Subject: Small robot arm for our welding cells

Hello,

We supply compact welding and handling cells to machine builders, who fit them into their own lines. We need a bench-mounted six-axis welding robot arm, about 200 a year. The control cabinet and the torch, with its own hose, are ours.

The arm must carry 3 kg at the tool face, with the load's centre up to 50 mm beyond it, and reach at least 650 mm from the shoulder axis to the tool face. The first three axes should turn at 150°/s or more and the wrist axes at 200°/s. We need ±150° at the waist, an elbow that folds to 125° from straight, and ±300° at the tool. Seams must repeat within 0.1 mm.

Cells are narrow, so no moving link may be wider than 250 mm. Two fitters lift the arm in, so keep it under 28 kg. The air carries grinding dust and some spatter. Leads hanging outside the arm get torn off, so we want none beyond the base.

If power fails, the loaded arm must not sink. If the control fails, the first three axes must not run on into the arm or damage its leads.

Fixed interfaces:
- Bench: four M10 bolts on a 190 mm circle, at 60°, 120°, 240° and 300° from the front, with 6 mm dowels on the same circle at 0°, 90° and 270°.
- Tool face: ISO 9409-1-31.5-4-M5.
- Supply: single-phase 220 V, with 1.2 kW of motors in all.
- Cabinet cables: MIL-DTL-26482 bayonet plugs, inserts 20-39 and 14-19.

We are aiming at 7,000 dollars an arm without the cabinet. How and where it is made is up to you.

Regards,
Purchasing, cell systems

---

## What the stretched arm asks of each joint

The worst static case is the arm held level with 3 kg at 772 mm from the shoulder. I estimate the upper arm at 8.1 kg, elbow 3.1, forearm 2.9 and wrist 2.4, with centres at 145, 320, 500 and 650 mm.

J2: 9.81 × (8.1×0.145 + 3.1×0.32 + 2.9×0.50 + 2.4×0.65 + 3×0.772) = 73.5 N m.

The inertia about the same axis is about 4.0 kg m², so a full-speed hit at 180°/s carries ½ × 4.0 × 3.14² ≈ 20 J.

The last column is the motor's rated torque × ratio × 75% efficiency. Where the joint's rating is lower, the reducer sets it.

| Axis | Needed, N m | Joint rated, N m | Motor gives, N m |
|---|---|---|---|
| J1 waist | acceleration only | 65 | 1.27×101×0.75 = 96 |
| J2 shoulder | 73.5 | 85 | 1.27×100×0.75 = 95 |
| J3 elbow | 26 | 39 | 0.64×100×0.75 = 48 |
| J4 roll | 5.4, wrist bent | 19 | 0.32×81×0.75 = 19.4 |
| J5 bend | 5.4 | 7.6 | 0.16×80×0.75 = 9.6 |
| J6 tool | 0 with the load on its axis | 5.3 | 0.16×50×0.75 = 6.0 |

J1's 65 N m turns the stretched arm at about 16 rad/s², so it reaches full speed in 0.2 s, rotor inertia aside. J6's own torque would hold 3 kg up to 180 mm off its axis. The motors are 400, 400, 200, 100, 50 and 50 W, which uses the whole 1.2 kW.

## Fitting the drives into 250 mm

The upper arm is 325 mm long. The forearm is 290 mm to the wrist centre, and the tool face lies 107 mm further.

| Choice | Alternative | Why the alternative loses |
|---|---|---|
| J2 motor between the cheeks, with a belt | motor in line with its reducer | 52 + 128 mm on one side and 78 on the other make 258 mm, before any cover |
| Strain-wave reducers | planetary gearboxes | 3 arc minutes of play at 722 mm is 0.63 mm |
| Hollow J1 reducer, motor beside it | motor on the waist axis | it fills the space where the leads must rise |
| Two-sided upper arm | one cheek | the leads would have to cross J2 through its drive |
| Leads that twist in slack loops | slip rings | travel is limited, so they add cost for nothing |
| Sand-cast links | milling from solid | the base alone would start as a billet of at least 21 kg, over 220 mm across and 205 high |

The J2 and J3 motors lie side by side in a hollow bridge between the cheeks. Belts under the left cover drive the reducers 1:1. The upper arm is 222 mm wide over its covers. The J3 motor sits 12 mm behind the centre line, out of the folded forearm's way.

## One fixed bearing to each joint

At J2 the reducer's crossed-roller bearing and a 50 × 65 × 7 mm ball bearing in the barrel's other end stand about 76 mm apart. The ball bearing slides on a hollow stub with 1.5 mm to spare, so the reducer alone sets the joint along its axis. J3 and J5 follow the same rule.

The J2 output is held by eight M8 screws on a 42 mm circle, tightened to 25 N m for the casting's sake. Each clamps with about 15.6 kN. At a friction of 0.1 they carry 8 × 15.6 × 0.1 × 21 = 262 N m, against a limited peak of 154.

## Stopping an arm whose control has failed

J1 to J3 have metal lugs with polyurethane collars. The pads touch 0.5° beyond the range, and metal then bears after a further 1.8°, 3.3° and 2.8°. The elbow is therefore solid at 143.3°, just before the forearm would meet the upper arm at about 144°. The 0.7° left is 0.5 mm at the lug; whether the metal gives more than that in a hit is still to be calculated. The J2 and J3 lugs are cast on the side plate and run in grooves in the barrels. The J1 stops are alloy steel, held by a spigot and a pocket so that their screws are spared most of the blow's shear.

## Leads through the middle of J1 to J5

The leads rise through a 23 mm tube at J1, leave the shoulder through a stub with a 40 mm liner, and enter the elbow through a second one. Five leads pass J4 in a 14.5 mm bore. The wrist's leads pass an 18 mm liner. Nothing crosses J6, so its turn is free.

Clips or a tie on both sides of each joint that the leads cross keep the twist off the plugs. Slim connectors pass the J4 tube one after another, so a finished lead can be changed without cutting. An earth wire runs from link to link up to the wrist.

## Making 200 a year

The price aim rules out billets for the links and die-casting tools for seven different castings. Sand casting asks for 1.5° of draft, 2 mm of stock on machined faces, and walls of mostly 4 to 8 mm. Seats that must line up are bored to each other or to dowels.

| Pieces | Material | Process |
|---|---|---|
| Base, shoulder, upper arm, side plate, elbow, forearm, wrist | aluminium A356 | sand cast, bored, painted |
| J4 flange | aluminium 6061-T6 | milled |
| Wrist cap, J5 flange, J6 motor flange, stubs, pulleys | aluminium 6061-T6 | turned, then milled or drilled |
| Tool flange, J6 output flange | steel C45 | turned, drilled, plated |
| Input shafts | 42CrMo4 | turned, ground |
| J1 stop block and dog | 42CrMo4 | milled |
| Motor and connector plates | steel S235 | laser cut, tapped |
| Bottom plate | aluminium 5052-H32 | laser cut |
| Harness brackets; saddles | S235; DC01 | laser cut, bent |
| Arm and forearm covers | ABS, flame-retardant | injection moulded, painted |
| Shoulder lid | PA12, flame-retardant | powder printed, painted |
| Buffers | TPU | moulded |
| Cover gaskets, felt rings | foam, felt | laser cut |
| Cable tubes | acetal | turned |

The lid is printed because 200 small curved lids do not earn a mould; the covers are larger and slow to print, so they are moulded. Motors, reducers, bearings, belts, seals and connectors are bought. J2 and J3 share their input shaft, pulleys and motor plate.

## Closing it up, and opening it again

1. Put the J1 drive into the base and screw the shoulder on.
2. Fit the J2 reducer, draw the harness up lead by lead, fit the encoder board, and close base and lid.
3. Build elbow, forearm and wrist on the bench, with their leads plugged and clipped.
4. Join the upper arm to the shoulder and the elbow to the upper arm, then add the side plate and slide the stubs in over the leads.
5. Fit the J2 and J3 motors and belts, plug the harness together on the side plate, set the zeros with a two-pin gauge, and close the covers.

The J2, J3 and J5 belts lie under covers. The J4 belt needs the forearm drawn off with its flange; dowels bring it back to place.

## Verdict on the brief

| Target | Verdict |
|---|---|
| 3 kg, 50 mm beyond the face | met as drawn: J2 has the smallest margin, at 73.5 of 85 N m, and the longer wrist named below will cut it |
| Reach 650 mm | met: 722 mm |
| 150 and 200°/s | met at 3,000 rpm: 178°/s at the slowest of J1 to J3, 222°/s at the slowest wrist axis |
| Waist ±150°, fold 125°, tool ±300° | met: ±170°, 140°, ±360°; the control must keep a folded forearm from rolling and the wrist off the base |
| Repeat within 0.1 mm | to be tested |
| Links within 250 mm | met: 222 mm |
| Under 28 kg | met on estimate: the links with their drives add up to 25.0 kg, to which J6's braked motor adds 0.2 kg and its longer wrist a little more; to be weighed |
| No leads outside beyond the base | met: they run inside the links and under the covers |
| Dust and spatter | to be tested: felt closes the drive sides of J2 and J3, and foam the covers and the lid; the other gaps end at reducers or ball bearings, of which J5's is listed without seals and must be a 2RS. Spatter on painted plastic is a doubt too: plain ABS and PA12 burn on once lit, so covers and lid are of flame-retardant grades, which cost more and can still melt where spatter lands; if the test shows that, they must be made of metal |
| No sinking without power | met for J1 to J5: J2's brake holds 1.3 × 100 = 130 N m against 73.5, J3's as much against 26, and J4's and J5's about 0.32 × 80 = 26 against 5.4. Missed at J6: it has no brake, so a torch off its axis can turn, and its motor must get one. A braked motor like J5's is 35 mm too long for this wrist, which must grow toward the tool. The 3 kg alone then ask 9.81 × 3 × 0.035 = 1.0 N m more of J5, 6.4 of its 7.6, so the loads on J2 and J5 must be worked out again with the longer wrist's weight. The model that follows has neither this brake nor the monitor named under overrun, and no arm is released before both are settled |
| No overrun | missed where joints combine: inside their stops, J2 and J3 can drive the wrist into the base, or a rolled forearm into the upper arm. The cabinet needs a monitor apart from the control that cuts the drives in time; the stopping distance has to be worked out. The stops themselves are to be tested: the pads take only a few of the 20 J, so what the cast J2 and J3 lugs must bear has to be worked out first, and a stop is inspected after a hit |
| Bench, tool face, plugs, 220 V, 1.2 kW | met: M10 and 6 mm dowel holes on 190 mm, four M5 on 31.5 mm, receptacles 20-39 and 14-19, and 220 V motors of 1,200 W in all |
| 7,000 dollars | not costed: quotes for motors, reducers, castings and moulds must be added up before release; served by castings, shared J2 and J3 parts, and the printed lid |

The castings carry a risk too. The joint of the shoulder's neck and barrel is fed through a wall only two thirds as thick, and the base and forearm may hold small shrinkage voids. That joint needs a feeder or chill of its own, and the first castings are to be cut open.

design.py (build123d, millimetres) builds the pieces and their assembly, and ends with product, the parts list, where each made piece names the folder of its shop programs. Its other words: bodies: what moves as one, the first standing still; joins: how the copies of a body hold; joints: a tree, each at 0 in the pose drawn; after: joints that move first; couples: gears, screws, belts and cables; cables: drawn only; order: each copy with the way it comes from, and how far; show: about six seconds of the product at work; stands: false if it is held, hung or bolted down; mounted: what a wall, door or bench holds; yearly: how many are made in a year; spec: the ratings, loads, sizes and flows of such a product; drives: what moves each axis; tools: tool points with their payload; unit: two parts of one bought reducer or screw; tolerances: datums, sizes and fits that matter, by piece. Part 1 of 5:

FILE: design.py
"""Six-axis welding and handling arm for 3 kg: cast aluminium links, AC servo motors, toothed belts and strain-wave reducers."""

import math
from functools import cache, partial
from typing import NamedTuple

from build123d import *


# ---------------------------------------------------------------- kinds of size

FORE, AFT, LEFT, RIGHT, UP, DOWN = (1, 0, 0), (-1, 0, 0), (0, 1, 0), (0, -1, 0), (0, 0, 1), (0, 0, -1)
PITCH = {3: 0.5, 4: 0.7, 5: 0.8, 6: 1, 8: 1.25, 10: 1.5}
CLEAR = {3: 3.4, 4: 4.5, 5: 5.5, 6: 6.6, 8: 9, 10: 11}
HEAD = {3: 5.5, 4: 7, 5: 8.5, 6: 10, 8: 13, 10: 16}  # ISO 4762
KEY = {3: 2.5, 4: 3, 5: 4, 6: 5, 8: 6, 10: 8}
SUNK_HEAD = 2.24  # ISO 10642, times the thread
SEAT, TIGHT, SLIP = 0.01, 0.02, 0.02  # play of a bearing ring that slides, interference of a dowel, play of a spigot
IN_LINE, DOWELED, FAR_APART, RESET = 0.025, 0.035, 0.04, 0.08  # position of bored seats, of reamed holes, of the upper arm's two hubs, and of a seat to a link's other joint
REAM_SPARE = (0.2, 0.6)  # a reamed hole is drilled so much smaller and deeper
LEAD = 0.5  # lead-in chamfer of seats and spigots
BLEND = 5  # where two bodies of a casting meet
STOCK = 2  # machining stock on castings
DRAFT = math.tan(math.radians(1.5))


class Holes(NamedTuple):
    """A pattern of holes that open toward `out`. kind: "tap", "clear" (for a screw of that size), "drill" or "ream"."""
    kind: str
    size: float
    out: tuple
    mouths: list
    depth: float
    through: bool = True
    counterbore: tuple = ()
    countersunk: bool = False
    lead: bool = False


class Bore(NamedTuple):
    """A round seat or recess that opens toward `out`; cored: the hole that the casting has there."""
    d: float
    out: tuple
    mouth: tuple
    depth: float
    cored: float = 0
    fit: bool = False


class Bolts(NamedTuple):
    size: int
    circle: float
    count: int
    start: float = 0

    def spots(self, x=0, y=0):
        return [polar(self.circle / 2, self.start + 360 * k / self.count, x, y) for k in range(self.count)]


class Motor(NamedTuple):
    frame: float
    length: float
    flange: float
    corner: float
    spigot: float
    spigot_high: float
    shaft: float
    shaft_long: float
    bolts: Bolts
    rotor: tuple
    cap: float
    sockets: list


class Reducer(NamedTuple):
    """z = 0 is the flange's seating face; the output face lies at -long."""
    ratio: int
    outside: float
    flange: float
    pilot: float
    pilot_high: float
    body: float
    long: float
    output: float
    spline: float
    bore: float
    hub: tuple
    fixing: Bolts
    driving: Bolts


class Pulley(NamedTuple):
    """z = 0 is the end of the hub; the flange and the teeth follow."""
    pitch: int
    teeth: int
    bore: float
    hub: float
    hub_long: float
    rim: float
    wide: float

    @property
    def outside(self):
        return self.pitch * self.teeth / math.pi - 2 * BELT[self.pitch].cord

    @property
    def flange(self):
        return round(self.outside + 4.5)

    @property
    def long(self):
        return self.hub_long + self.rim + self.wide

    @property
    def middle(self):
        return self.long - self.wide / 2


class Receptacle(NamedTuple):
    flange: float
    pitch: float
    shell: float
    back: float
    high: float

    def spots(self, z=0):
        return grid((-self.pitch / 2, self.pitch / 2), (z - self.pitch / 2, z + self.pitch / 2))


class Belt(NamedTuple):
    """root, deep, tip and flare: the tooth gap of its pulleys."""
    cord: float
    back: float
    wide: float
    root: float
    deep: float
    tip: float
    flare: float


class SnapRing(NamedTuple):
    """A plain snap ring for a bore, type SB. It has no lugs, and so stays clear of the bearing's inner ring."""
    bore: float
    groove: float
    wide: float
    thick: float

    @property
    def slot(self):
        return round(self.thick + 0.1, 1)


class Bracket(NamedTuple):
    """A bent strip that carries P-clips. Its foot's screw is at the origin; the upright stands `reach` along x from it, and is tapped `high` above it."""
    thick: float
    reach: float
    high: float

    @property
    def holes(self):
        return [Holes("clear", 4, DOWN, [(0, 0, 0)], self.thick), Holes("tap", 4, FORE, [(self.reach + self.thick, 0, self.high)], self.thick)]


class Stop(NamedTuple):
    """A lug on +x of its joint's axis, with a polyurethane collar on its post. The collar's ends lie `half` degrees to either side, less `back`.
    Its pads give by `give` degrees, and then the lug's foot bears."""
    inner: float
    outer: float
    half: float
    pad: float
    give: float
    back: float = 0

    @property
    def collar(self):
        return sector(self.inner, self.outer, -self.half, self.half, STOP_CORNER, self.back)

    @property
    def foot(self):
        return sector(self.inner, self.outer, self.give - self.half, self.half - self.give, STOP_CORNER, self.back)

    @property
    def post(self):
        return sector(self.inner + BUFFER_WALL, self.outer - BUFFER_WALL, -self.half, self.half, BUFFER_WALL, self.back + self.pad)

    def groove(self, first, last):
        """The collar's track, for a joint that turns it from one angle to the other."""
        return sector(self.inner - GROOVE_PLAY, self.outer + GROOVE_PLAY, first - OVERRUN - self.half, last + OVERRUN + self.half, STOP_CORNER + GROOVE_PLAY)


def polar(r, angle, x=0, y=0):
    return x + r * math.cos(math.radians(angle)), y + r * math.sin(math.radians(angle))


def grid(xs, ys):
    return [(x, y) for x in xs for y in ys]


def on_x(x, spots):
    return [(x, y, z) for y, z in spots]


def on_y(y, spots):
    return [(x, y, z) for x, z in spots]


def on_z(z, spots):
    return [(x, y, z) for x, y in spots]


def rounded(x0, x1, y0, y1, r):
    """The corner circles of a rounded rectangle, for outline()."""
    return [(x1 - r, y0 + r, r), (x1 - r, y1 - r, r), (x0 + r, y1 - r, r), (x0 + r, y0 + r, r)]


def sector(inner, outer, first, last, r, back=0.0):
    """The circles of a sector of a ring with rounded corners, for outline(). Its ends stand `back` from the two angles."""
    corner = lambda at, angle, side: (*polar(at, angle + side * math.degrees(math.asin((r + back) / at))), r)
    return [corner(outer - r, first, 1), (0, 0, outer), corner(outer - r, last, -1), corner(inner + r, last, -1), (0, 0, -inner), corner(inner + r, first, 1)]


def bearing_seat(bearing, y, cored):
    """The seat of an outer ring in the right end of a casting."""
    return Bore(bearing[1] - BEARING_PRESS[bearing], RIGHT, (0, y, 0), BEARING_SUNK + bearing[2], cored, True)


def hub_rim(d, seat):
    """The facing cut over the rim of a cast hub, round its reducer's seat."""
    return Bore(d + 2 * STOCK, seat.out, tuple(Vector(seat.mouth) + Vector(seat.out) * STOCK), STOCK, seat.cored)


def side_by_side(leads):
    return sum(CONNECTOR_WIDE[lead[0]] for lead in leads)


def saddle_over(leads, ear):
    return dict(wide=side_by_side(leads), high=CONNECTOR_HIGH, long=SADDLE_LONG, ear=ear, span=side_by_side(leads) + ear + 2.5)


def zero_hole(out, at, through=False):
    """The two links of a joint each have one; at the joint's zero a two-pin gauge enters both."""
    return Holes("ream", ZERO_PIN, out, [at], ZERO_PIN * (1 + through), through)


# ---------------------------------------------------------------- axes and pose

BENCH_Z = 16  # the foot bolts reach so far into the bench
WAIST_Z, SHOULDER_Z = 205, 302
UPPER_ARM, ELBOW_OFFSET, FOREARM, WRIST = 325, 6, 290, 107
WAIST_TURN, LEAN, ROLL, BEND = 5, 49, 2, 16
FOLD = 90 + LEAN
J1_RANGE, J2_RANGE, J4_RANGE, J5_RANGE, J6_RANGE = 170, 110, 170, 115, 360
J3_RANGE = (-115, 140)  # from stretched; at 144 the forearm would meet the upper arm
OVERRUN = 0.5  # from the ends of the ranges of J1 to J3 to their buffers
ZERO_PIN = 3

# ---------------------------------------------------------------- bought units

SERVO_60 = dict(frame=60, flange=7, corner=7, spigot=50, spigot_high=3, shaft=14, shaft_long=30, bolts=Bolts(5, 70, 4, 45), cap=26)
SERVO_40 = dict(frame=40, flange=5, corner=4, spigot=30, spigot_high=2.5, shaft=8, shaft_long=25, bolts=Bolts(4, 46, 2, 45), cap=16)
MOTOR_400 = Motor(length=128, rotor=(30, 46), sockets=[((23, y, -98), DOWN) for y in (-8, 8)], **SERVO_60)
MOTOR_200 = Motor(length=100, rotor=(30, 24), sockets=[((23, y, -70), DOWN) for y in (-8, 8)], **SERVO_60)
MOTOR_100 = Motor(length=109, rotor=(18, 30), sockets=[((25, y, -86), UP) for y in (-6.5, 6.5)], **SERVO_40)
MOTOR_50 = Motor(length=95, rotor=(18, 16), sockets=[((25, y, -74), UP) for y in (-6.5, 6.5)], **SERVO_40)
MOTOR_TIP = Motor(length=60, rotor=(18, 16), sockets=[((5, y, -60), DOWN) for y in (-6.5, 6.5)], **SERVO_40)
PLUG, PLUG_NOSES = (9, 12, 8), [(7, 10, 7), (7.5, 7, 7)]  # power and encoder: neither enters the other's socket
MOTOR_KEY, MOTOR_FLAT = (5, 25, 3), 3.5

HOLLOW_25 = Reducer(100, 110, 23.5, 80, 3, 90, 45.5, 90, 61, 29, (38, 10), Bolts(4, 102, 12), Bolts(5, 77, 8, 22.5))
HOLLOW_17 = Reducer(80, 80, 23, 56, 3, 64, 44.5, 64, 42, 19, (25, 12), Bolts(3, 74, 12, 15), Bolts(3, 54, 12))
HAT_14 = Reducer(80, 70, 15, 0, 0, 50, 23.5, 50, 34, 6, (14, 9.5), Bolts(3, 64, 8, 22.5), Bolts(3, 44, 8, 22.5))
CUP_25 = Reducer(100, 107, 10, 67, 3, 86, 46, 63, 61, 12, (24, 22), Bolts(5, 96, 8), Bolts(8, 42, 8, 22.5))
CUP_20 = Reducer(100, 93, 10, 56, 3, 72, 39.5, 52, 49, 12, (22, 22), Bolts(5, 82, 8), Bolts(6, 32, 8, 22.5))
CUP_14 = Reducer(50, 73, 7, 38, 2, 56, 34, 31, 34, 8, (14, 21.5), Bolts(4, 65, 6, 30), Bolts(4, 23, 6))
HUB_PROUD = 6  # a cup reducer's wave generator, ordered bored to suit its shaft, stands so far before its flange
HUB_END = 2.5  # that of J6 is bored blind: so thick a floor is screwed against the end of the motor's shaft
HUB_SET_SCREW = Holes("tap", 3, FORE, [(CUP_14.hub[0] / 2, 0, -8.5)], CUP_14.hub[0] / 2 - MOTOR_FLAT)
CAM_DISH = 20  # that of J5 is ordered dished, round the boss of its fixed bearing
OUTPUT_THREAD = 1.6  # depth of a reducer's tapped holes, times the thread
SHAFT_BOLTS = Bolts(3, 33.5, 6)
TUBE_BOLTS = {29: Bolts(3, 46, 3), 19: Bolts(3, 32, 3)}
TUBE_PILOT, TUBE_SPIGOT, TUBE_PLAY, TUBE_FLANGE = {29: 40, 19: 26}, 2, 0.05, 3  # a cable tube is centred in the output cover of its hollow reducer
TUBE_SLEEVE = (3.2, 5, TUBE_FLANGE)  # steel, so that the screws do not load the acetal
ROLL_FLATS = (12, 9)  # the J4 reducer's hollow shaft is ordered with two flats at a right angle: from the axis, long
O_RING = {67: 70, 56: 60, 38: 42, 0: 52}  # bore of the 1.5 ring, by the reducer's pilot
CORD, O_RING_GROOVE = 1.5, {1.5: (2.1, 1.2), 1: (1.4, 0.75)}  # by cord: wide, deep
SPLINE_RING = (37, 1)  # between the J5 circular spline and its flange
MOTOR_RING = (34, CORD)  # between the J6 motor and its flange

SIDE_BEARING, INPUT_BEARING, FORK_BEARING, SMALL_BEARING = (50, 65, 7), (12, 24, 6), (25, 37, 7), (6, 13, 5)
SNAP_RINGS = {SIDE_BEARING: SnapRing(65, 66.2, 2.3, 1.5), FORK_BEARING: SnapRing(37, 38.2, 2.3, 1.5), SMALL_BEARING: SnapRing(13, 13.4, 1.3, 0.8)}
BEARING_SUNK, BEARING_PRESS = 3, {SIDE_BEARING: 0.025, FORK_BEARING: 0.02}  # in the castings: behind the snap ring, and the middle of N6
LIP_SEAL, SMALL_SEAL, SEAL_OVER = (16, 24, 4), (7, 11, 2), 0.2  # their rubber skins are so much larger
ARM_LINER, FORK_LINER = dict(bore=40, outside=44, flange=52, thick=2, long=25), dict(bore=18, outside=20, flange=26, thick=1, long=25)  # ISO 3547 sizes; the harness slides in them
CIRCLIP, CIRCLIP_GROOVE = (20, 25.2, 1.2), 1.3  # DIN 472 for a bore of 24
BELT = {5: Belt(0.57, 1.7, 9, 1.65, 2.2, 0.45, 0.2), 3: Belt(0.38, 1.2, 6, 0.95, 1.28, 0.3, 0.03)}  # HTD 5M and 3M
SMALL_WASHER, WASHER, OUTPUT_WASHER = (3.2, 7, 0.5), (4.3, 9, 0.8), {2: (8.4, 15, 1.6), 3: (6.4, 11, 1.6)}  # ISO 7089 M3 and M4; ISO 7092 M8 and M6, by axis
RECEPTACLES = [Receptacle(36.5, 29.4, 31.7, 30, 36), Receptacle(28.6, 23, 22.2, 21, 73)]  # MIL-DTL-26482, shells 20 and 14
RECEPTACLE_FLANGE, RECEPTACLE_FRONT, RECEPTACLE_BACK = 3, 15, 12  # the flange with its gasket
POST, POST_STUD, POST_THREAD = 7, 6, 10  # hexagon spacers M4, male and female
HARNESS_POSTS = {"Base": 120, "Elbow": 50}
TIE, P_CLIP = (4.8, 1.2), dict(wide=12, band=1.5, tab=1.6, neck=5)
P_CLIPS = {"Waist": 14, "Arm": 11, "Signal": 10, "Wrist": 7}  # each squeezes its leads, which pack into 14.6, 12, 10.8 and 8
CLIP_SLEEVE = (4.3, 8, 3)  # under the clip on the fork: it lifts the leads over the stub's flange
ROLL_BUNDLE = 11  # across the leads in the J4 tube
LUG_LONG, LUG_BARREL = 13, (4, 6)
LEADS = {**{f"P{j}": 5 if j < 4 else 4 for j in range(1, 7)}, **{f"E{j}": 4 for j in range(1, 7)}, "trunk": 6.5, "earth": 2.5, "elbow earth": 2.5}  # diameters: power and encoder by axis
CONNECTOR_LONG, CONNECTOR_HIGH, CONNECTOR_CORNER, CONNECTOR_RIB, CONNECTOR_KEY = 26, 7, 2, 1, 0.6  # a mated pair of slim housings, one to each lead
CONNECTOR_WIDE = {"P": 7.5, "E": 6}  # power and encoder; either passes a hole of 9.2, and so the J4 tube beside the four other leads
ARM_CONNECTORS, FORK_CONNECTORS = ("P4", "P5", "P6", "E6", "E5", "E4"), ("P6", "E6")  # side by side under their saddles

# ---------------------------------------------------------------- drive parts

MOTOR_PULLEY = Pulley(5, 28, 14, 30, 8, 1.5, 10.5)
INPUT_PULLEY = Pulley(5, 28, 12, 20, 2, 1.5, 10.5)
WAIST_PULLEY = Pulley(5, 28, 27.5, 44, 2.5, 1.5, 10.5)
ROLL_PULLEY = Pulley(3, 36, 20, 34, 6.5, 1.5, 7.5)
ROLL_MOTOR_PULLEY = Pulley(3, 36, 8, 18, 5, 1.5, 7.5)
BEND_PULLEY = Pulley(3, 20, 6, 16, 4.5, 1, 7)
BEND_MOTOR_PULLEY = Pulley(3, 20, 8, 16, 4.5, 1, 7)
WAIST_PULLEY_RECESS, ROLL_PULLEY_RECESS = 2, 8.5
J1_CENTRES, J2_CENTRES, J3_CENTRES, J4_CENTRES, J5_CENTRES = 50, 120, 137.5, 37.5, 105  # belts of 240, 380, 415, 183 and 270
THICK_PLATE, THIN_PLATE, SHEET, RETAINER = 4.76, 3.04, 0.61, (18, 1.9)
SLIDE = 1.5  # each way, to tension a belt
SPIGOT_PLAY = 0.3
SADDLE_LONG = 12
BRACKETS, BRACKET_WIDE, BRACKET_END = {"Shoulder": Bracket(THIN_PLATE, 7, 57), "Wrist": Bracket(1.9, 6, 8)}, 9.5, 5
INPUT_KEY, SMALL_KEY = (4, 10, 2.5), (2, 6, 1.2)  # DIN 6885: width, length, depth in the shaft
KEYWAY = {14: (5, 9.3), 12: (4, 7.8), 6: (2, 4)}  # by bore: width, reach from the axis
GASKET, GASKET_WIDE, GASKET_FREE = 1, 3, 1.5
COVER_WALL, PILLAR, SINK = 2.5, (10, 11.5), (7.6, 7)
SLIM_PILLAR = (8.5, 9)  # beside the J5 belt
FELT, FELT_SEAT = 6, 3.5  # the felt rings of J2 and J3 are squeezed to 5

# ---------------------------------------------------------------- end stops

STOPS = {1: Stop(73, 85, 10 - OVERRUN, 4.5, 1.8, 5), 2: Stop(37.5, 55, 20, 8, 3.3), 3: Stop(37.5, 50.5, 17, 6, 2.8)}
STOP_FOOT, STOP_CORNER = 5.5, 2
BUFFER_HIGH, BUFFER_WALL, BUFFER_STRETCH, BUFFER_TAPER = 10, 1.5, 0.1, 0.1
GROOVE_DEEP, GROOVE_PLAY = 15, 1

# ---------------------------------------------------------------- base

FOOT, FOOT_HIGH, FOOT_EDGE, FOOT_BLEND = 220, 12, 2.5, 8
COLUMN, BASE_WALL = (142, 134), 5
BOX_ROWS = [(-2, 115, 43, 48, 14), (85, 113, 41, 46, 16), (115, 105, 40, 45, 19), (138, 92, 38, 44, 19), (154, 87, 33, 38, 22), (166, 81, 27, 30, 20), (175, 64, 16, 18, 13)]  # z, back, half widths behind and ahead, corner
BOX_BACK, BOX_WALL, BOX_WINDOW = 111, 8, rounded(-17.5, 17.5, 16.5, 87, 5)
LEDGE, LEDGE_UNDER, LEDGE_FACED = 172, 165, 117
J1_SPACER = 28
J1_PLATE_Z = LEDGE_UNDER - J1_SPACER - THICK_PLATE
J1_SPACER_SPOTS = [polar(HOLLOW_25.fixing.circle / 2, a) for a in (105, 135, 225, 255)]
J1_PLATE = [(*J1_SPACER_SPOTS[3], 7.5), (0, 0, -17), (*J1_SPACER_SPOTS[0], 7.5), (*J1_SPACER_SPOTS[1], 7.5), (-56, 42, -10), (-74, 24, 6.5), (-74, -24, 6.5), (-56, -42, -10), (*J1_SPACER_SPOTS[2], 7.5)]
BOTTOM_PLATE = [(0, 0, 78), (-76, 46, 9), (-97.5, 28, 11), (-97.5, -28, 11), (-76, -46, 9)]
BOTTOM_RECESS, BOTTOM_PLAY = 3.2, 0.4
BOTTOM_SPOTS = [polar(72, a) for a in (30, 110, 250, 330)] + grid([-76], (-47, 47))
CONNECTOR_PLATE = rounded(-29, 29, 12, 94, 6)
CONNECTOR_SPOTS = grid((-23, 23), (20, 86))
LEDGE_CIRCLE, BASE_POST_ANGLE, BASE_EARTH_ANGLES = HOLLOW_25.fixing.circle / 2, 15, (315, 75)
STOP_BLOCK, STOP_FLAT = (44, 18, 6), 63
STOP_Z, STOP_LUG, STOP_SPIGOT = WAIST_Z - STOP_BLOCK[1] / 2, (2 * STOPS[1].back, STOPS[1].outer - STOP_FLAT), (12, 6)  # the spigot takes the blow
STOP_SPOTS = grid((-14, 14), [STOP_Z])
FOOT_HOLES = Holes("clear", 10, UP, on_z(FOOT_HIGH, [polar(95, a) for a in (60, 120, 240, 300)]), FOOT_HIGH)
FOOT_DOWELS = Holes("ream", 6, UP, on_z(FOOT_HIGH, [polar(95, a) for a in (0, 90, 270)]), FOOT_HIGH)
FOOT_EARTH = Holes("tap", 5, UP, on_z(FOOT_HIGH, [polar(95, 135)]), FOOT_HIGH)
BASE_BORES = [Bore(113, UP, (0, 0, WAIST_Z), WAIST_Z - LEDGE, 76), Bore(HOLLOW_25.pilot, UP, (0, 0, LEDGE), LEDGE - LEDGE_UNDER + STOCK, 76, True)]
BASE_TOP_HOLES = Holes("tap", 4, UP, on_z(LEDGE, HOLLOW_25.fixing.spots() + J1_SPACER_SPOTS + [polar(LEDGE_CIRCLE, a) for a in (BASE_POST_ANGLE, *BASE_EARTH_ANGLES)]), LEDGE - LEDGE_UNDER)
BASE_BOTTOM_HOLES = Holes("tap", 3, DOWN, on_z(BOTTOM_RECESS, BOTTOM_SPOTS), 5.8, False)
BASE_BACK_HOLES = Holes("tap", 4, AFT, on_x(-BOX_BACK, CONNECTOR_SPOTS), 8.5, False)
BASE_STOP_HOLES = [Holes("tap", 6, FORE, on_x(STOP_FLAT, STOP_SPOTS), 9.5), Holes("ream", STOP_SPIGOT[0], FORE, [(STOP_FLAT, 0, STOP_Z)], 7, lead=True)]
BASE_ZERO = zero_hole(LEFT, (0, COLUMN[1] / 2, WAIST_Z - 4), True)

# ---------------------------------------------------------------- shoulder; its origin lies on J2

BARREL_HALF, SHOULDER_R, SHOULDER_BORE, BARREL_END = 67, 62, 55, 48
NECK_BOTTOM, NECK_WALL = WAIST_Z + 1 - SHOULDER_Z, 5
NECK_ROWS = [(-101, 67.3, 89, 64, 40), (-91, 66.8, 87, 63.5, 39), (-71, 65.6, 67, 62, 36), (-42, 63.8, 61, 60, 34), (0, 60.5, 54, 56, 30)]  # z, front radius, back, half width behind, corner
J1_FACE = LEDGE + HOLLOW_25.long - SHOULDER_Z
J1_FLOOR, J1_FLOOR_FACED = 7, 90
REDUCER_SEAT = 52  # J2 and J3, from the middle of the arm
RECESS = 2.5
J2_FACE, J2_WALL, J2_HUB = REDUCER_SEAT - CUP_25.long, 9.5, 74
LID_HALF, LID_FRONT, LID_BACK, LID_LAND, LID_DEEP, LID_PLAY = 57, 2, 24, (13, 10.5), 2.5, 0.6  # land: ahead and behind, at the sides
LID_SCREWS, LID_PAD = grid((11, 147), (-38, 0, 38)), 7  # angle up from the front, y
BOARD_Z, BOARD_Y, BOARD, BOARD_SPOTS = 33, -25.5, (76, 36, 1.6), grid((-25.5, 25.5), (-14, 14))
J2_GROOVE = STOPS[2].groove(90 - J2_RANGE, 90 + J2_RANGE)
J2_MOUTH = [Bore(111, LEFT, (0, BARREL_HALF, 0), 27, 107), Bore(118, LEFT, (0, BARREL_HALF, 0), FELT_SEAT, 111)]  # room for the hub, seat of the felt ring
SIDE_BORES = [Bore(58, RIGHT, (0, -BARREL_HALF, 0), BARREL_HALF - BARREL_END + 1, 54), bearing_seat(SIDE_BEARING, -BARREL_HALF, 58)]
SHOULDER_BOTTOM_BORES = [Bore(HOLLOW_25.output, DOWN, (0, 0, NECK_BOTTOM), J1_FACE - NECK_BOTTOM, 58, True), Bore(62, DOWN, (0, 0, J1_FACE), J1_FLOOR + STOCK + 1, 58)]
J2_SEAT = Bore(CUP_25.output, LEFT, (0, J2_FACE + RECESS, 0), RECESS, 0, True)
J2_RIM = hub_rim(J2_HUB, J2_SEAT)
J2_SPOTFACE = Bore(58, RIGHT, (0, J2_FACE - J2_WALL - STOCK, 0), STOCK)
J1_HOLES = Holes("clear", 5, DOWN, on_z(J1_FACE, HOLLOW_25.driving.spots()), J1_FLOOR)
FLOOR_CIRCLE, SHOULDER_BRACKET_ANGLE, SHOULDER_EARTH_ANGLE = HOLLOW_25.driving.circle / 2, 270, 225
FLOOR_TAPS = Holes("tap", 4, DOWN, on_z(J1_FACE, [polar(FLOOR_CIRCLE, a) for a in (SHOULDER_BRACKET_ANGLE, SHOULDER_EARTH_ANGLE)]), J1_FLOOR)
DOG, DOG_THICK, DOG_SPOTS = (61, STOPS[1].outer, 23, 5), 5, grid([69], (-15.5, 15.5))  # the stop dog's sole: from and to, half width, corner
DOG_POCKET = rounded(-DOG[1] - 0.05, 0.05 - DOG[0], -DOG[2] - 0.05, DOG[2] + 0.05, DOG[3])
DOG_TAPS = Holes("tap", 6, DOWN, [(-x, y, NECK_BOTTOM + DOG_THICK) for x, y in DOG_SPOTS], 9, False)
SHOULDER_ZEROS = [zero_hole(LEFT, (0, COLUMN[1] / 2, NECK_BOTTOM + 3)), zero_hole(AFT, (-SHOULDER_R, 4 - BARREL_HALF, 0))]
J2_HOLES = Holes("clear", 8, LEFT, on_y(J2_FACE, CUP_25.driving.spots()), J2_WALL)
BOARD_PAD, BOARD_CORNER = 12.7, 2
HOLDER_PEG, HOLDER_PEGS = 2.64, [(-23.25, 6), (23.25, -6)]  # AA cell holder
BOARD_HOLES = Holes("tap", 3, UP, [(x, BOARD_Y + y, BOARD_Z) for x, y in BOARD_SPOTS], 7)
LID_HOLES = [Holes("tap", 3, (polar(1, a)[0], 0, polar(1, a)[1]), on_y(y, [polar(SHOULDER_R - LID_DEEP, a)]), 6) for a, y in LID_SCREWS]

# ---------------------------------------------------------------- upper arm; x from J2 to J3, y to its front, z out from its middle

CHEEK_IN, CHEEK_OUT, CHEEK_TAPER = 68.5, 78, 1
ARM = [(0, 0, 63), (UPPER_ARM, 0, 57), (254, 163, -120), (86, 166, -120)]
ARM_DOME = [(CHEEK_OUT + GASKET, 1), (90, 4.5), (100, 12), (107, 22), (111, 35)]  # z, inset
ARM_COVER_SPOTS = [(70, 0), (268, 0)]
J3_BACK = 12  # the J3 motor lies so far back, out of the folded forearm's way
J2_MOTOR, J3_MOTOR = (J2_CENTRES, 0), (UPPER_ARM - math.sqrt(J3_CENTRES ** 2 - J3_BACK ** 2), -J3_BACK)
BRIDGE = [(*J2_MOTOR, 46), (200, -J3_BACK - 13, 29), (200, 12 - J3_BACK, 29), (167, 54, -25)]
BRIDGE_TAPER, BRIDGE_WALL, BRIDGE_FLANGE, BRIDGE_ROOM = 2.8, 4.5, 14, (-52, 58)
MOTOR_WINDOWS = [rounded(x - 33, x + 35, y - 31, y + 31, 7) if k == 0 else rounded(x - 38, x + 33, y - 31, y + 31, 7) for k, (x, y) in enumerate((J2_MOTOR, J3_MOTOR))]
WINDOW_STOCK = 1.5
MOTOR_SEAT, ARM_PLATE, ARM_PLATE_SPOTS = 74, rounded(-31, 31, -40.5, 40.5, 10), grid((-12, 12), (-35.5, 35.5))
MOTOR_POCKETS = [rounded(x - 35, x + 35, y - 41.2, y + 41.2, 10) for x, y in (J2_MOTOR, J3_MOTOR)]
HUBS = [(0, CUP_25), (UPPER_ARM, CUP_20)]
SEAL_Z, INNER_BEARING_Z, OUTER_BEARING_Z, HUB_TOP, PULLEY_Z = 58.5, 63, 78, 86, 87
HUB_LIP, LIP_Z = 20.5, OUTER_BEARING_Z + INPUT_BEARING[2]  # the outer bearing lies between this lip and a circlip; the inner one floats
HUB_BOSS, HUB_RIM, HUB_FLOOR = 34, 14, 64
ARM_INNER_BORES = [b for x, r in HUBS for b in (Bore(r.pilot, DOWN, (x, 0, REDUCER_SEAT), SEAL_Z - REDUCER_SEAT, 0, True), Bore(INPUT_BEARING[1] + SEAT, DOWN, (x, 0, SEAL_Z), LIP_Z - SEAL_Z, HUB_LIP, True))]
ARM_OUTER_BORES = [Bore(HUB_LIP, UP, (x, 0, HUB_TOP), HUB_TOP - REDUCER_SEAT + STOCK + 1) for x, r in HUBS]
ARM_HUB_HOLES = Holes("clear", 5, UP, on_z(CHEEK_OUT, [s for x, r in HUBS for s in r.fixing.spots(x)]), CHEEK_OUT - REDUCER_SEAT, counterbore=(9.5, 5.2))  # the belts pass over the heads
ARM_MOTOR_HOLES = Holes("tap", 4, UP, on_z(MOTOR_SEAT, [(x + u, y + v) for x, y in (J2_MOTOR, J3_MOTOR) for u, v in ARM_PLATE_SPOTS]), 8, False)
ARM_COVER_HOLES = Holes("tap", 4, UP, on_z(CHEEK_OUT, ARM_COVER_SPOTS), CHEEK_OUT - CHEEK_IN)
BRIDGE_SPOTS = [polar(37.5, a, *J2_MOTOR) for a in (100, 180, 260)] + [(200, -45.5), (220.5, -J3_BACK), (200, 20.5)]
BRIDGE_DOWEL_SPOTS = [polar(37.5, 140, *J2_MOTOR), polar(20.5, -45, *BRIDGE[1][:2])]
BRIDGE_HOLES = Holes("tap", 5, DOWN, on_z(-CHEEK_IN, BRIDGE_SPOTS), 12, False)
BRIDGE_DOWELS = Holes("ream", 5 - TIGHT, DOWN, on_z(-CHEEK_IN, BRIDGE_DOWEL_SPOTS), 8, False)

# The side plate is the arm's right cheek. It has the arm's x and y, and z runs from its outer face to the bridge.
SIDE_THICK = CHEEK_OUT - CHEEK_IN
SIDE_WINDOW = rounded(118, 174, -30, 17, 6)
STUB, STUB_BOLTS = dict(flange=70, thick=3.5, pilot=54, bore=ARM_LINER["outside"]), Bolts(3, 62, 4, 45)
SIDE_POCKET = (41, 5)  # inner radius and depth of the pockets round the hubs
SADDLE, SADDLE_SPOT = saddle_over(ARM_CONNECTORS, 12), (187, -8)  # it holds the connectors of the forearm's harness
SIDE_CLIPS = [((100, 27), -90), ((100, -27), 90), ((250, -5), -90)]  # screw, and the way from it to the leads
SIDE_EARTHS = [(143, 30), (218, 24)]  # of the main harness and of the forearm's
SIDE_BORES_OUTER = [b for x, r in HUBS for b in (Bore(STUB["flange"] + 1, DOWN, (x, 0, 0), STUB["thick"], 48), Bore(STUB["pilot"], DOWN, (x, 0, STUB["thick"]), SIDE_THICK - STUB["thick"] + STOCK + 1, 48, True))]
SIDE_HOLES = Holes("clear", 5, DOWN, on_z(0, BRIDGE_SPOTS), SIDE_THICK, counterbore=(9.5, 5.2))
SIDE_DOWELS = Holes("ream", 5 + SLIP, DOWN, on_z(0, BRIDGE_DOWEL_SPOTS), SIDE_THICK)
SIDE_LUGS = {2: Location(), 3: Pos(UPPER_ARM, 0) * Rot(0, 0, 180)}
SIDE_ZEROS = [zero_hole(RIGHT, (0, -ARM[0][2], 6)), zero_hole(FORE, (UPPER_ARM + ARM[1][2], 0, 6))]
SIDE_STUB_HOLES = Holes("tap", 3, DOWN, on_z(STUB["thick"], [s for x, r in HUBS for s in STUB_BOLTS.spots(x)]), SIDE_THICK - STUB["thick"])
SIDE_TAPS = Holes("tap", 4, DOWN, on_z(0, [*ARM_COVER_SPOTS, *[polar(SADDLE["span"] / 2, a, *SADDLE_SPOT) for a in (90, 270)], *[spot for spot, _ in SIDE_CLIPS], *SIDE_EARTHS]), SIDE_THICK)

# ---------------------------------------------------------------- elbow; its origin lies on J3

ELBOW_R, ELBOW_BORE, ELBOW_WALL = 56, 48.5, 4.5
ELBOW_FRONT, J4_SEAT = 58, 68
ELBOW_SECTION = (51, 58, -62, 30, 13)  # half width, top, bottom, upper and lower corner
ELBOW_ROWS = [(-79, 40, 13, -42, 12, 10), (-76, 47, 21, -49, 17, 12), (-66, 50.5, 34, -54, 27, 13), (-40, 51, 53, -59, 30, 13), (0, *ELBOW_SECTION), (63, *ELBOW_SECTION)]
J3_FACE, J3_WALL, J3_HUB = REDUCER_SEAT - CUP_20.long, 6, 62
J3_WEB = (J3_FACE - J3_WALL, J3_FACE - 1)  # from y, to y
J3_RIB_WIDE, J3_RIB_THICK, J3_RIB_FOOT, J3_RIB_BLEND = 24, 12, 24, 3  # it ties the J3 hub to the roof, and feeds it as the casting freezes
J3_GROOVE = STOPS[3].groove(180 + J3_RANGE[0], 180 + J3_RANGE[1])
J3_MOUTH = [Bore(98, LEFT, (0, BARREL_HALF, 0), 27, 94), Bore(105, LEFT, (0, BARREL_HALF, 0), FELT_SEAT, 98)]
ELBOW_ZERO = zero_hole(FORE, (ELBOW_R, 4 - BARREL_HALF, 0))
J3_SEAT = Bore(CUP_20.output, LEFT, (0, J3_FACE + RECESS, 0), RECESS, 0, True)
J3_RIM = hub_rim(J3_HUB, J3_SEAT)
J3_SPOTFACE = Bore(46, RIGHT, (0, J3_FACE - J3_WALL - STOCK, 0), STOCK)
J3_HOLES = Holes("clear", 6, LEFT, on_y(J3_FACE, CUP_20.driving.spots()), J3_WALL)
J4_FLANGE_SPOTS, J4_DOWEL_SPOTS = grid((-37, 37), [46]) + grid((-41, 41), [-53.5]), [(0, 52), (0, -56)]  # clear of the forearm, which comes off with the J4 drive
ELBOW_HOLES = Holes("tap", 4, FORE, on_x(ELBOW_FRONT, J4_FLANGE_SPOTS), 8, False)
ELBOW_DOWELS = Holes("ream", 4 - TIGHT, FORE, on_x(ELBOW_FRONT, J4_DOWEL_SPOTS), 6, False)
J4_MOTOR = (-23, ELBOW_OFFSET - math.sqrt(J4_CENTRES ** 2 - 23 ** 2))
J4_SPACER, J4_SPACER_SPOTS = 15, [(9, -38), (10, -24), (-31, 11)]
J4_PLATE_X = ELBOW_FRONT - J4_SPACER - THICK_PLATE
J4_PLATE = [(*J4_SPACER_SPOTS[0], 6.5), (*J4_SPACER_SPOTS[1], 6.5), (*J4_SPACER_SPOTS[2], 6.5), (-38.5, -8, 5), (-38.5, -39.5, 5)]
J4_THICK = J4_SEAT - ELBOW_FRONT
J4_CLOCK = 7.5  # the reducer is turned so that the motor's shaft passes between two screws
J4_FLANGE_BORES = [Bore(HOLLOW_17.pilot, UP, (0, ELBOW_OFFSET, J4_THICK), J4_THICK + 1, 0, True)]
J4_FLANGE_HOLES = [Holes("clear", 4, UP, on_z(J4_THICK, J4_FLANGE_SPOTS), J4_THICK, counterbore=(8, 4.5)), Holes("tap", 3, UP, on_z(J4_THICK, HOLLOW_17.fixing._replace(start=HOLLOW_17.fixing.start - J4_CLOCK).spots(0, ELBOW_OFFSET)), J4_THICK)]
ELBOW_POST, ELBOW_EARTH = (-38, 26), (-12, 47)
J4_FLANGE_BACK_HOLES = [Holes("ream", 4 + SLIP, DOWN, on_z(0, J4_DOWEL_SPOTS), 5, False), Holes("tap", 4, DOWN, on_z(0, [*J4_SPACER_SPOTS, ELBOW_POST, ELBOW_EARTH]), J4_THICK)]
J4_FLANGE_ZERO = zero_hole(FORE, (ELBOW_SECTION[0], ELBOW_OFFSET, J4_THICK / 2))
J4_SHAFT_RELIEF = Bore(12.5, DOWN, (*J4_MOTOR, 0), 6)

# ---------------------------------------------------------------- forearm; x along J4 from the elbow

FORK_IN, FORK_OUT, FORK_WALL, CROWN = 44.5, 52, 4.5, 2
FORK = [(148, 0, 57), (240, -448.5, -400), (FOREARM, 0, 50), (240, 448.5, -400)]
ROOT = [(J4_SEAT + 1, 50), (150, 55)]  # x, radius
ROOT_BORE, THROAT, THROAT_HOLE = 85, FOREARM - 76, 62
J4_FACE, J4_WALL, J4_WALL_FACED, J4_HUB = J4_SEAT + HOLLOW_17.long, 7, 62, 72
FORK_DOME = [(FORK_OUT + GASKET, 0), (60, 1.5), (66, 6), (71, 12.5), (75, 19)]  # y, inset
FORK_COVER_SPOTS = [(113, 0), (242, -18), (242, 18)]
J5_MOTOR_X, J5_MOTOR_SEAT = FOREARM - J5_CENTRES, 42
J5_PLATE, J5_PLATE_SPOTS = rounded(-21, 21, -32, 32, 6), grid((-10, 10), (-26.5, 26.5))
J5_POCKET = rounded(J5_MOTOR_X - 23.5, J5_MOTOR_X + 23.5, -33, 33, 6.5)
FORK_WINDOWS = {LEFT: rounded(135, J5_MOTOR_X + 23, -21.5, 21.5, 5), RIGHT: rounded(133, J5_MOTOR_X + 23, -32, 32, 12)}
J5_SEAT, J5_SPACER, J5_RETAINER = 28, (6.1, 8, 3), (8, 3)
J5_FACE = J5_SEAT + HAT_14.long
J5_BEARING_Y = J5_FACE - 1  # the inner face of the J5 shaft's fixed bearing
J5_WG_Y = J5_BEARING_Y - J5_SPACER[2] - HAT_14.hub[1]  # the J5 shaft's z = 0
J5_FLANGE, J5_FLANGE_BOLTS = dict(rim=88, thick=5, pilot=72, deep=5.5, boss=18, high=6, nose=3.5, relief=33), Bolts(3, 80, 6, 30)
FORK_STUB, FORK_STUB_BOLTS = dict(flange=52, thick=3, pilot=34, bore=FORK_LINER["outside"]), Bolts(3, 43, 4, 45)
CLIP, CLIP_X = saddle_over(FORK_CONNECTORS, 11), 220  # it holds the two connectors of the wrist's leads
FORK_CLIP, FORK_EARTH = ((256, -11), 90), (222, -33)
FORK_ZERO = 2.5  # the J5 zero hole lies near the cheek's machined face, away from its cast one
FOREARM_ZEROS = [zero_hole(LEFT, (ROOT[0][0] + 5, ROOT[0][1], 0)), zero_hole(DOWN, (FOREARM, FORK_OUT - FORK_ZERO, -FORK[2][2]))]
ROOT_BORES = [Bore(HOLLOW_17.output, AFT, (J4_FACE - RECESS, 0, 0), RECESS, 40, True), Bore(44, AFT, (J4_FACE, 0, 0), J4_WALL + STOCK + 1, 40)]
J4_RIM = hub_rim(J4_HUB, ROOT_BORES[0])
J4_HOLES = Holes("clear", 3, AFT, on_x(J4_FACE, HOLLOW_17.driving.spots()), J4_WALL)
FORK_BORES = {LEFT: Bore(J5_FLANGE["pilot"], LEFT, (FOREARM, FORK_OUT, 0), FORK_OUT - FORK_IN + 1, 0, True), RIGHT: Bore(FORK_STUB["pilot"], RIGHT, (FOREARM, -FORK_OUT, 0), FORK_OUT - FORK_IN + 1, 0, True)}
FORK_HOLES = {
    LEFT: [Holes("tap", 4, LEFT, on_y(FORK_OUT, FORK_COVER_SPOTS[:1]), 8, False), Holes("tap", 4, LEFT, on_y(FORK_OUT, FORK_COVER_SPOTS[1:]), 7.5), Holes("tap", 3, LEFT, on_y(FORK_OUT, J5_FLANGE_BOLTS.spots(FOREARM)), 7.5),
           Holes("tap", 4, LEFT, on_y(J5_MOTOR_SEAT, [(J5_MOTOR_X + x, z) for x, z in J5_PLATE_SPOTS]), 8)],
    RIGHT: [Holes("tap", 4, RIGHT, on_y(-FORK_OUT, FORK_COVER_SPOTS[:1]), 8, False), Holes("tap", 4, RIGHT, on_y(-FORK_OUT, [*FORK_COVER_SPOTS[1:], FORK_CLIP[0], FORK_EARTH]), 7.5),
            Holes("tap", 3, RIGHT, on_y(-FORK_OUT, FORK_STUB_BOLTS.spots(FOREARM) + grid([CLIP_X], (-CLIP["span"] / 2, CLIP["span"] / 2))), 7.5)]}

# ---------------------------------------------------------------- wrist; its origin is the wrist centre

WRIST_R, WRIST_HALF, NOSE, COLLAR, COLLAR_X, NOSE_END = 49, 42, 82, 86, 77, 89
WRIST_ROOM = (44, -33, 22)  # radius, from y, to y
TOOL_THICK, OUTPUT_FLANGE, OUTPUT_THICK = 9.5, 59, 3.5  # the tool flange sits on the reducer's output flange
J6_SEAT = WRIST - TOOL_THICK - OUTPUT_THICK - CUP_14.long
J6_FLANGE = dict(rim=6, spigot=56, long=12)
NOSE_BORES = [Bore(74, FORE, (NOSE_END, 0, 0), NOSE_END - J6_SEAT + J6_FLANGE["rim"], 52, True), Bore(J6_FLANGE["spigot"], FORE, (J6_SEAT - J6_FLANGE["rim"], 0, 0), 17, 52, True)]
NOSE_HOLES = Holes("tap", 4, FORE, on_x(J6_SEAT - J6_FLANGE["rim"], CUP_14.fixing.spots()), 8.5, False)
WRIST_BOSS = (20, J5_WG_Y - J5_SPACER[2])  # it reaches into the flexspline, and its blind seat closes the grease room: diameter, top
SCREW_ROOM, WRIST_HUB = 4.5, (46, -29.5)  # behind the floating bearing; round the fork bearing: diameter, inner end
WRIST_LEFT_BORES = [Bore(HAT_14.outside, LEFT, (0, WRIST_HALF, 0), WRIST_HALF - J5_SEAT, 0, True), Bore(SMALL_BEARING[1] + SEAT, LEFT, (0, WRIST_BOSS[1], 0), SMALL_BEARING[2] + SCREW_ROOM, 0, True)]
WRIST_ZERO = zero_hole(DOWN, (0, WRIST_HALF - 5, -WRIST_R))
WRIST_LEFT_HOLES = Holes("tap", 3, LEFT, on_y(J5_SEAT, HAT_14.fixing.spots()), J5_SEAT - WRIST_ROOM[2])
WRIST_RIGHT_BORES = [Bore(33, RIGHT, (0, -WRIST_HALF, 0), WRIST_HALF + WRIST_HUB[1] + STOCK, 28), bearing_seat(FORK_BEARING, -WRIST_HALF, 33)]
CAP_SCREW_X, CAP_SPIGOT, CAP_BORE, CAP_WALL, CAP_EDGE, TOOL_PROUD = 83, 12, 64, 2, 3, 4
CAP_WAYS, CAP_PLAY = (LEFT, UP, RIGHT, DOWN), 0.05
COLLAR_HOLES = [Holes("clear", 3, way, [(CAP_SCREW_X, way[1] * COLLAR / 2, way[2] * COLLAR / 2)], 6, countersunk=True) for way in CAP_WAYS]
TOOL_FLANGE, TOOL_PILOT, TOOL_BORE = 44, (11, 2), 7
TOOL_FOOT, TOOL_LIP, TOOL_SCREWS = (62, 2.5), 2, Bolts(3, 53, 6, 30)  # the tool flange is screwed on by a foot under the wrist cap, which leaves its face and spigot whole
TOOL_RIM, TOOL_RECESS, TOOL_BOLTS, TOOL_PIN = (40, 3), (20, 4), Bolts(5, 31.5, 4, 45), 5  # ISO 9409-1-31.5-4-M5
TOOL_DOWEL, TOOL_DOWEL_SPOT = (3, 6), polar(TOOL_SCREWS.circle / 2, 180)  # ISO 2338; it clocks the tool flange

# ---------------------------------------------------------------- sketches and features


def across(way, at=0.0):
    """The plane square to a main axis at that coordinate. Its u, v are y, z (across x), x, z (across y) or x, y (across z)."""
    return Plane.YZ.offset(at) if way[0] else Plane.XZ.offset(-at) if way[1] else Plane.XY.offset(at)


def tangents(circles, inset=0.0):
    """For each circle (x, y, r) of a band laid anticlockwise round them, where the band meets and leaves it. A negative r is a hollow."""
    circles = [(x, y, r - inset) for x, y, r in circles]
    spans = []
    for (x0, y0, r0), (x1, y1, r1) in zip(circles, circles[1:] + circles[:1]):
        normal = math.degrees(math.atan2(y1 - y0, x1 - x0) - math.acos(round((r0 - r1) / math.hypot(x1 - x0, y1 - y0), 12)))
        spans.append((polar(r0, normal, x0, y0), polar(r1, normal, x1, y1), normal))
    arcs = []
    for (x, y, r), before, after in zip(circles, spans[-1:] + spans, spans):
        turn = (after[2] - before[2]) % 360 if r > 0 else -((before[2] - after[2]) % 360)
        arcs.append((before[1], polar(r, before[2] + turn / 2, x, y), after[0], r, turn))
    return arcs


def outline(circles, inset=0.0, plane=Plane.XY):
    """A face bounded by arcs of the circles and their common tangents."""
    arcs, edges = tangents(circles, inset), []
    for (start, middle, end, _, _), following in zip(arcs, arcs[1:] + arcs[:1]):
        edges += [Edge.make_three_point_arc(start, middle, end)] + ([Edge.make_line(end, following[0])] if math.dist(end, following[0]) > 0.001 else [])
    return Face(Wire(edges)).moved(plane.location)


def prism(circles, way, start, end, inset=0.0):
    return Solid.extrude(outline(circles, inset, across(way, start)), Vector(*map(abs, way)) * (end - start))


def lofted(faces, ruled=False):
    return Solid.make_loft([face.outer_wire() for face in faces], ruled)


def tapered(circles, way, *rows):
    """An outline carried through rows of (place, inset)."""
    return lofted([outline(circles, inset, across(way, at)) for at, inset in rows])


def eased(rows, count=14):
    """Rows at even steps, on curves through the given ones that never overshoot them."""
    steps = [math.dist(a, b) for a, b in zip(rows, rows[1:])]
    rates = [[(v - u) / h for u, v in zip(a, b)] for a, b, h in zip(rows, rows[1:], steps)]
    slopes = [rates[0], *([2 * p * q / (p + q) if p * q > 0 else 0 for p, q in zip(a, b)] for a, b in zip(rates, rates[1:])), rates[-1]]
    even = []
    for i in range(count):
        s, k = i * sum(steps) / (count - 1), 0
        while k < len(steps) - 1 and s > steps[k]:
            s, k = s - steps[k], k + 1
        t, h = s / steps[k], steps[k]
        even.append([(1 + 2 * t) * (1 - t) ** 2 * a + t * (1 - t) ** 2 * h * p + t * t * (3 - 2 * t) * b + t * t * (t - 1) * h * q for a, b, p, q in zip(rows[k], rows[k + 1], slopes[k], slopes[k + 1])])
    return even

def half_section(profile):
    """A face in the XZ plane from corners (diameter, z), or (diameter, z, radius) where the corner is rounded."""
    face = Face(Wire.make_polygon([(d / 2, 0, z) for d, z, *_ in profile]))
    for d, z, *radius in profile:
        if radius:
            face = face.fillet_2d(radius[0], [min(face.vertices(), key=lambda v: math.dist(tuple(v), (d / 2, 0, z)))])
    return face


def turned(profile, way=UP, at=(0, 0, 0)):
    return Solid.revolve(half_section(profile), 360, Axis.Z).moved(Plane(at, z_dir=way).location)


def rod(d, way, start, end, spot=(0, 0)):
    """A cylinder along a main axis, between two coordinates."""
    plane = across(way, min(start, end))
    return Solid.make_cylinder(d / 2, abs(end - start), Plane(plane.from_local_coords(spot), z_dir=tuple(map(abs, way))))


def block(x, y, z):
    return Solid.make_box(x[1] - x[0], y[1] - y[0], z[1] - z[0], Plane((x[0], y[0], z[0])))


def drafted(way, low, high, pull, reach=130):
    """All between two planes across `way`, which close in from the parting plane along the pull."""
    u, w, fall = Vector(*map(abs, way)), Vector(pull), reach * DRAFT
    corners = [u * high, u * (high - fall) + w * reach, u * (low + fall) + w * reach, u * low, u * (low + fall) - w * reach, u * (high - fall) - w * reach]
    return Solid.extrude(Face(Wire.make_polygon([c - u.cross(w) * 500 for c in corners])), u.cross(w) * 1000)


def cut(*solids):
    add(list(solids), mode=Mode.SUBTRACT)


def seams(builder):
    """The edges along which the last body met what was there."""
    return builder.edges(Select.NEW).filter_by(GeomType.BSPLINE)


def face_off(way, at):
    """Takes away all that stands beyond a plane, toward `way`."""
    split(bisect_by=Plane(Vector(*map(abs, way)) * at, z_dir=way), keep=Keep.BOTTOM)


def drill_size(holes):
    return CLEAR[holes.size] if holes.kind == "clear" else round(holes.size - (PITCH[holes.size] if holes.kind == "tap" else REAM_SPARE[0]), 1)


def drill_depth(holes):
    return holes.depth + (1 if holes.through else 2 * PITCH[holes.size] if holes.kind == "tap" else REAM_SPARE[1])


def drill(*patterns):
    """Cuts hole patterns into the part that is being built."""
    for holes in patterns:
        d, deep = drill_size(holes) if holes.kind == "clear" else holes.size, drill_depth(holes)
        mouth = [(d, 0.6)]
        if holes.counterbore:
            mouth = [(holes.counterbore[0], 0.6), (holes.counterbore[0], -holes.counterbore[1]), (d, -holes.counterbore[1])]
        if holes.countersunk:
            top = SUNK_HEAD * holes.size
            mouth = [(top + 1.2, 0.6), (d, -(top - d) / 2)]
        if holes.lead:
            mouth = [(d + 2 * LEAD + 1.2, 0.6), (d, -LEAD)]
        floor = [(d, -deep), (0, -deep)]
        if not holes.through:
            floor = [(d, -holes.depth), (drill_size(holes), -holes.depth), (drill_size(holes), -deep), (0, -deep - 0.3 * drill_size(holes))]
        cut(*[turned([(0, 0.6), *mouth, *floor], holes.out, at) for at in holes.mouths])


def bore(*seats):
    """Cuts round seats, those that fit with a lead-in."""
    for seat in seats:
        mouth = [(seat.d + 2 * LEAD + 0.2, 0.1), (seat.d, -LEAD)] if seat.fit else [(seat.d, 0.1)]
        cut(turned([(0, 0.1), *mouth, (seat.d, -seat.depth), (0, -seat.depth)], seat.out, seat.mouth))


def slots(spots, angle=0):
    """Slots for M4 screws, along which a motor slides."""
    ends = [polar(SLIDE, angle + a) for a in (0, 180)]
    return [[(x + u, y + v, CLEAR[4] / 2) for u, v in ends] for x, y in spots]


def snap_groove(bearing, way, face):
    """The groove for the snap ring that lies just short of a bearing's face."""
    ring = SNAP_RINGS[bearing]
    return rod(ring.groove, way, face - ring.slot, face)


def stop_groove(circles):
    """The track of a stop lug in a barrel's right end."""
    return prism(circles, RIGHT, -BARREL_HALF - 1, GROOVE_DEEP - BARREL_HALF)


def stop_lug(stop, z=0.0):
    return [prism(stop.foot, UP, z, z + STOP_FOOT), prism(stop.post, UP, z + STOP_FOOT, z + STOP_FOOT + BUFFER_HIGH)]


# ---------------------------------------------------------------- the castings


def box_section(z, back, behind, ahead, corner, wall=0.0):
    return outline([(-25, corner - ahead, corner), (-25, ahead - corner, corner), (corner - back, behind - corner, corner), (corner - back, corner - behind, corner)], wall, across(UP, z))


@cache
def base_skin():
    with BuildPart() as skin:
        add(turned([(0, -STOCK), (FOOT + 0.6, -STOCK), (FOOT, FOOT_HIGH, FOOT_EDGE), (COLUMN[0], FOOT_HIGH, FOOT_BLEND), (COLUMN[1], WAIST_Z + STOCK), (0, WAIST_Z + STOCK)]))
        loft([box_section(*row) for row in eased(BOX_ROWS)])  # the box that holds the J1 motor and the connectors
        fillet([edge for edge in seams(skin) if (edge @ 0.5).Z > 0], BLEND)
    return skin.solid()


@cache
def base_room():
    lower, upper, under = COLUMN[0] - 2 * BASE_WALL, COLUMN[1] - 2 * BASE_WALL, LEDGE_UNDER - STOCK
    rows = [(z, min(back, BOX_BACK), *rest) for z, back, *rest in BOX_ROWS[:-2]] + [(under - 1, 82, 28.5, 32, 20.5)]
    with BuildPart() as room:
        add(turned([(0, -STOCK), (lower, -STOCK), (upper + 2, under, 3), (BASE_BORES[-1].cored, under), (BASE_BORES[-1].cored, LEDGE + STOCK), (upper, LEDGE + STOCK, 3), (upper, WAIST_Z + STOCK), (0, WAIST_Z + STOCK)]))
        cut(block((45, 70), (-24, 24), (LEDGE, WAIST_Z + 5)) - rod(BASE_BORES[0].d - 2 * STOCK, UP, LEDGE, WAIST_Z + 5))  # pad behind the stop block
        loft([box_section(*row, wall=BASE_WALL) for row in eased(rows)])
        cut(*[rod(11, AFT, -120, -BOX_BACK + 14, spot) for spot in CONNECTOR_SPOTS])
    return room.solid()


def make_base():
    with BuildPart() as base:
        add(base_skin())
        cut(base_room())
        face_off(DOWN, 0)
        face_off(UP, WAIST_Z)
        face_off(AFT, -BOX_BACK)
        cut(block((STOP_FLAT, 80), (-30, 30), (STOP_Z - STOP_BLOCK[1] / 2, WAIST_Z + 1)))
        cut(prism(BOX_WINDOW, AFT, -BOX_BACK - 1, BOX_WALL - BOX_BACK), prism(BOTTOM_PLATE, UP, -1, BOTTOM_RECESS, -BOTTOM_PLAY), rod(LEDGE_FACED, UP, LEDGE_UNDER - 5, LEDGE_UNDER))
        bore(*BASE_BORES)
        drill(FOOT_HOLES, FOOT_DOWELS, FOOT_EARTH, BASE_TOP_HOLES, BASE_BOTTOM_HOLES, BASE_BACK_HOLES, *BASE_STOP_HOLES, BASE_ZERO)
    return base.solid()


def neck_section(z, front, back, half, corner, wall=0.0):
    return outline([(0, 0, front), (corner - back, half - corner, corner), (corner - back, corner - half, corner)], wall, across(UP, z))


def lid_zone(inset=0.0, sides=0.0):
    """All that lies over the shoulder lid's patch of the barrel, drawn in ahead and behind, and at the sides."""
    corners = [(80, LID_FRONT + inset + 0.6), (80, 90), (-80, 90), (-80, LID_BACK + inset + 1), (0, LID_BACK + inset - 1), (50, LID_FRONT + inset - 0.3)]
    zone = Solid.extrude(Face(Wire.make_polygon([(x, -70, z) for x, z in corners])), (0, 140, 0))
    return (zone & drafted(LEFT, sides - LID_HALF - 0.8, LID_HALF + 0.8 - sides, FORE)).solid()


def barrel_room(radius, mouth):
    """The core of a joint's barrel leaves stock at the mouth, where the arm's hub turns."""
    step = BARREL_HALF - mouth.depth
    return turned([(0, -BARREL_END), (2 * radius, -BARREL_END), (2 * radius, step + 1), (mouth.cored, step + 3), (mouth.cored, 75), (0, 75)], LEFT)


@cache
def shoulder_skin():
    end = BARREL_HALF + STOCK + SHOULDER_R * DRAFT
    with BuildPart() as skin:
        add(rod(2 * SHOULDER_R, LEFT, -80, 80) & drafted(LEFT, -end, end, FORE))
        cut(lid_zone() - rod(2 * (SHOULDER_R - LID_DEEP), LEFT, -80, 80))
        add(lofted([neck_section(*row) for row in eased(NECK_ROWS, 9)]) & drafted(UP, NECK_BOTTOM - 4.3, 50, FORE))
        fillet(seams(skin), BLEND)
    return skin.solid()


@cache
def shoulder_room():
    floor = J1_FACE + J1_FLOOR + STOCK
    rows = [(z, front, min(back, 72), half, corner) for z, front, back, half, corner in [(NECK_BOTTOM + 6, *NECK_ROWS[1][1:]), *NECK_ROWS[2:4], (-12, 61, 56, 57, 31)]]
    under_mouth = block((-90, 90), (0, 70), (-99, -30)) - rod(2 * SHOULDER_R, LEFT, -80, 80)  # the neck is cored up to the barrel, so that its mouth has one wall all round
    with BuildPart() as room:
        add(barrel_room(SHOULDER_BORE, J2_MOUTH[0]))
        add(lofted([neck_section(*row, wall=NECK_WALL) for row in eased(rows, 7)]) & (block((-90, 90), (-BARREL_END + 1, REDUCER_SEAT + 1), (-99, -30)) + block((-90, 90), (-70, 70), (-99, -SHOULDER_R)) + under_mouth))
        add(lid_zone(*LID_LAND) & rod(2 * SHOULDER_R + 4, LEFT, -80, 80))
        cut(rod(103, UP, NECK_BOTTOM, floor), block((-90, 4 - DOG[0]), (-DOG[2] - 4, DOG[2] + 4), (NECK_BOTTOM, floor - 1)))  # J1 hub, pad over the stop dog
        cut(block((-70, 70), (-2, 4), (-50, 44)) & rod(2 * SHOULDER_R + 20, LEFT, -9, 9) - (lid_zone(LID_LAND[0] - 1) - rod(2 * SHOULDER_BORE + 2, LEFT, -9, 9)))  # web to the J2 hub
        cut(rod(J2_HUB, LEFT, J2_SPOTFACE.mouth[1], J2_RIM.mouth[1]))
        for x, y, z in BOARD_HOLES.mouths:
            wall = -BARREL_END - 8 if y < BOARD_Y else 2
            cut(prism([(x, y, 4.5), (x, wall, 4.5)], UP, z - 7, z + STOCK))
        add(rod(SIDE_BORES[0].cored, RIGHT, -75, -BARREL_END))
        add(turned([(0, floor + 1), (58, floor + 1), (58, J1_FACE - STOCK), (86, J1_FACE - STOCK), (86, NECK_BOTTOM - 6), (0, NECK_BOTTOM - 6)]))
    return room.solid()
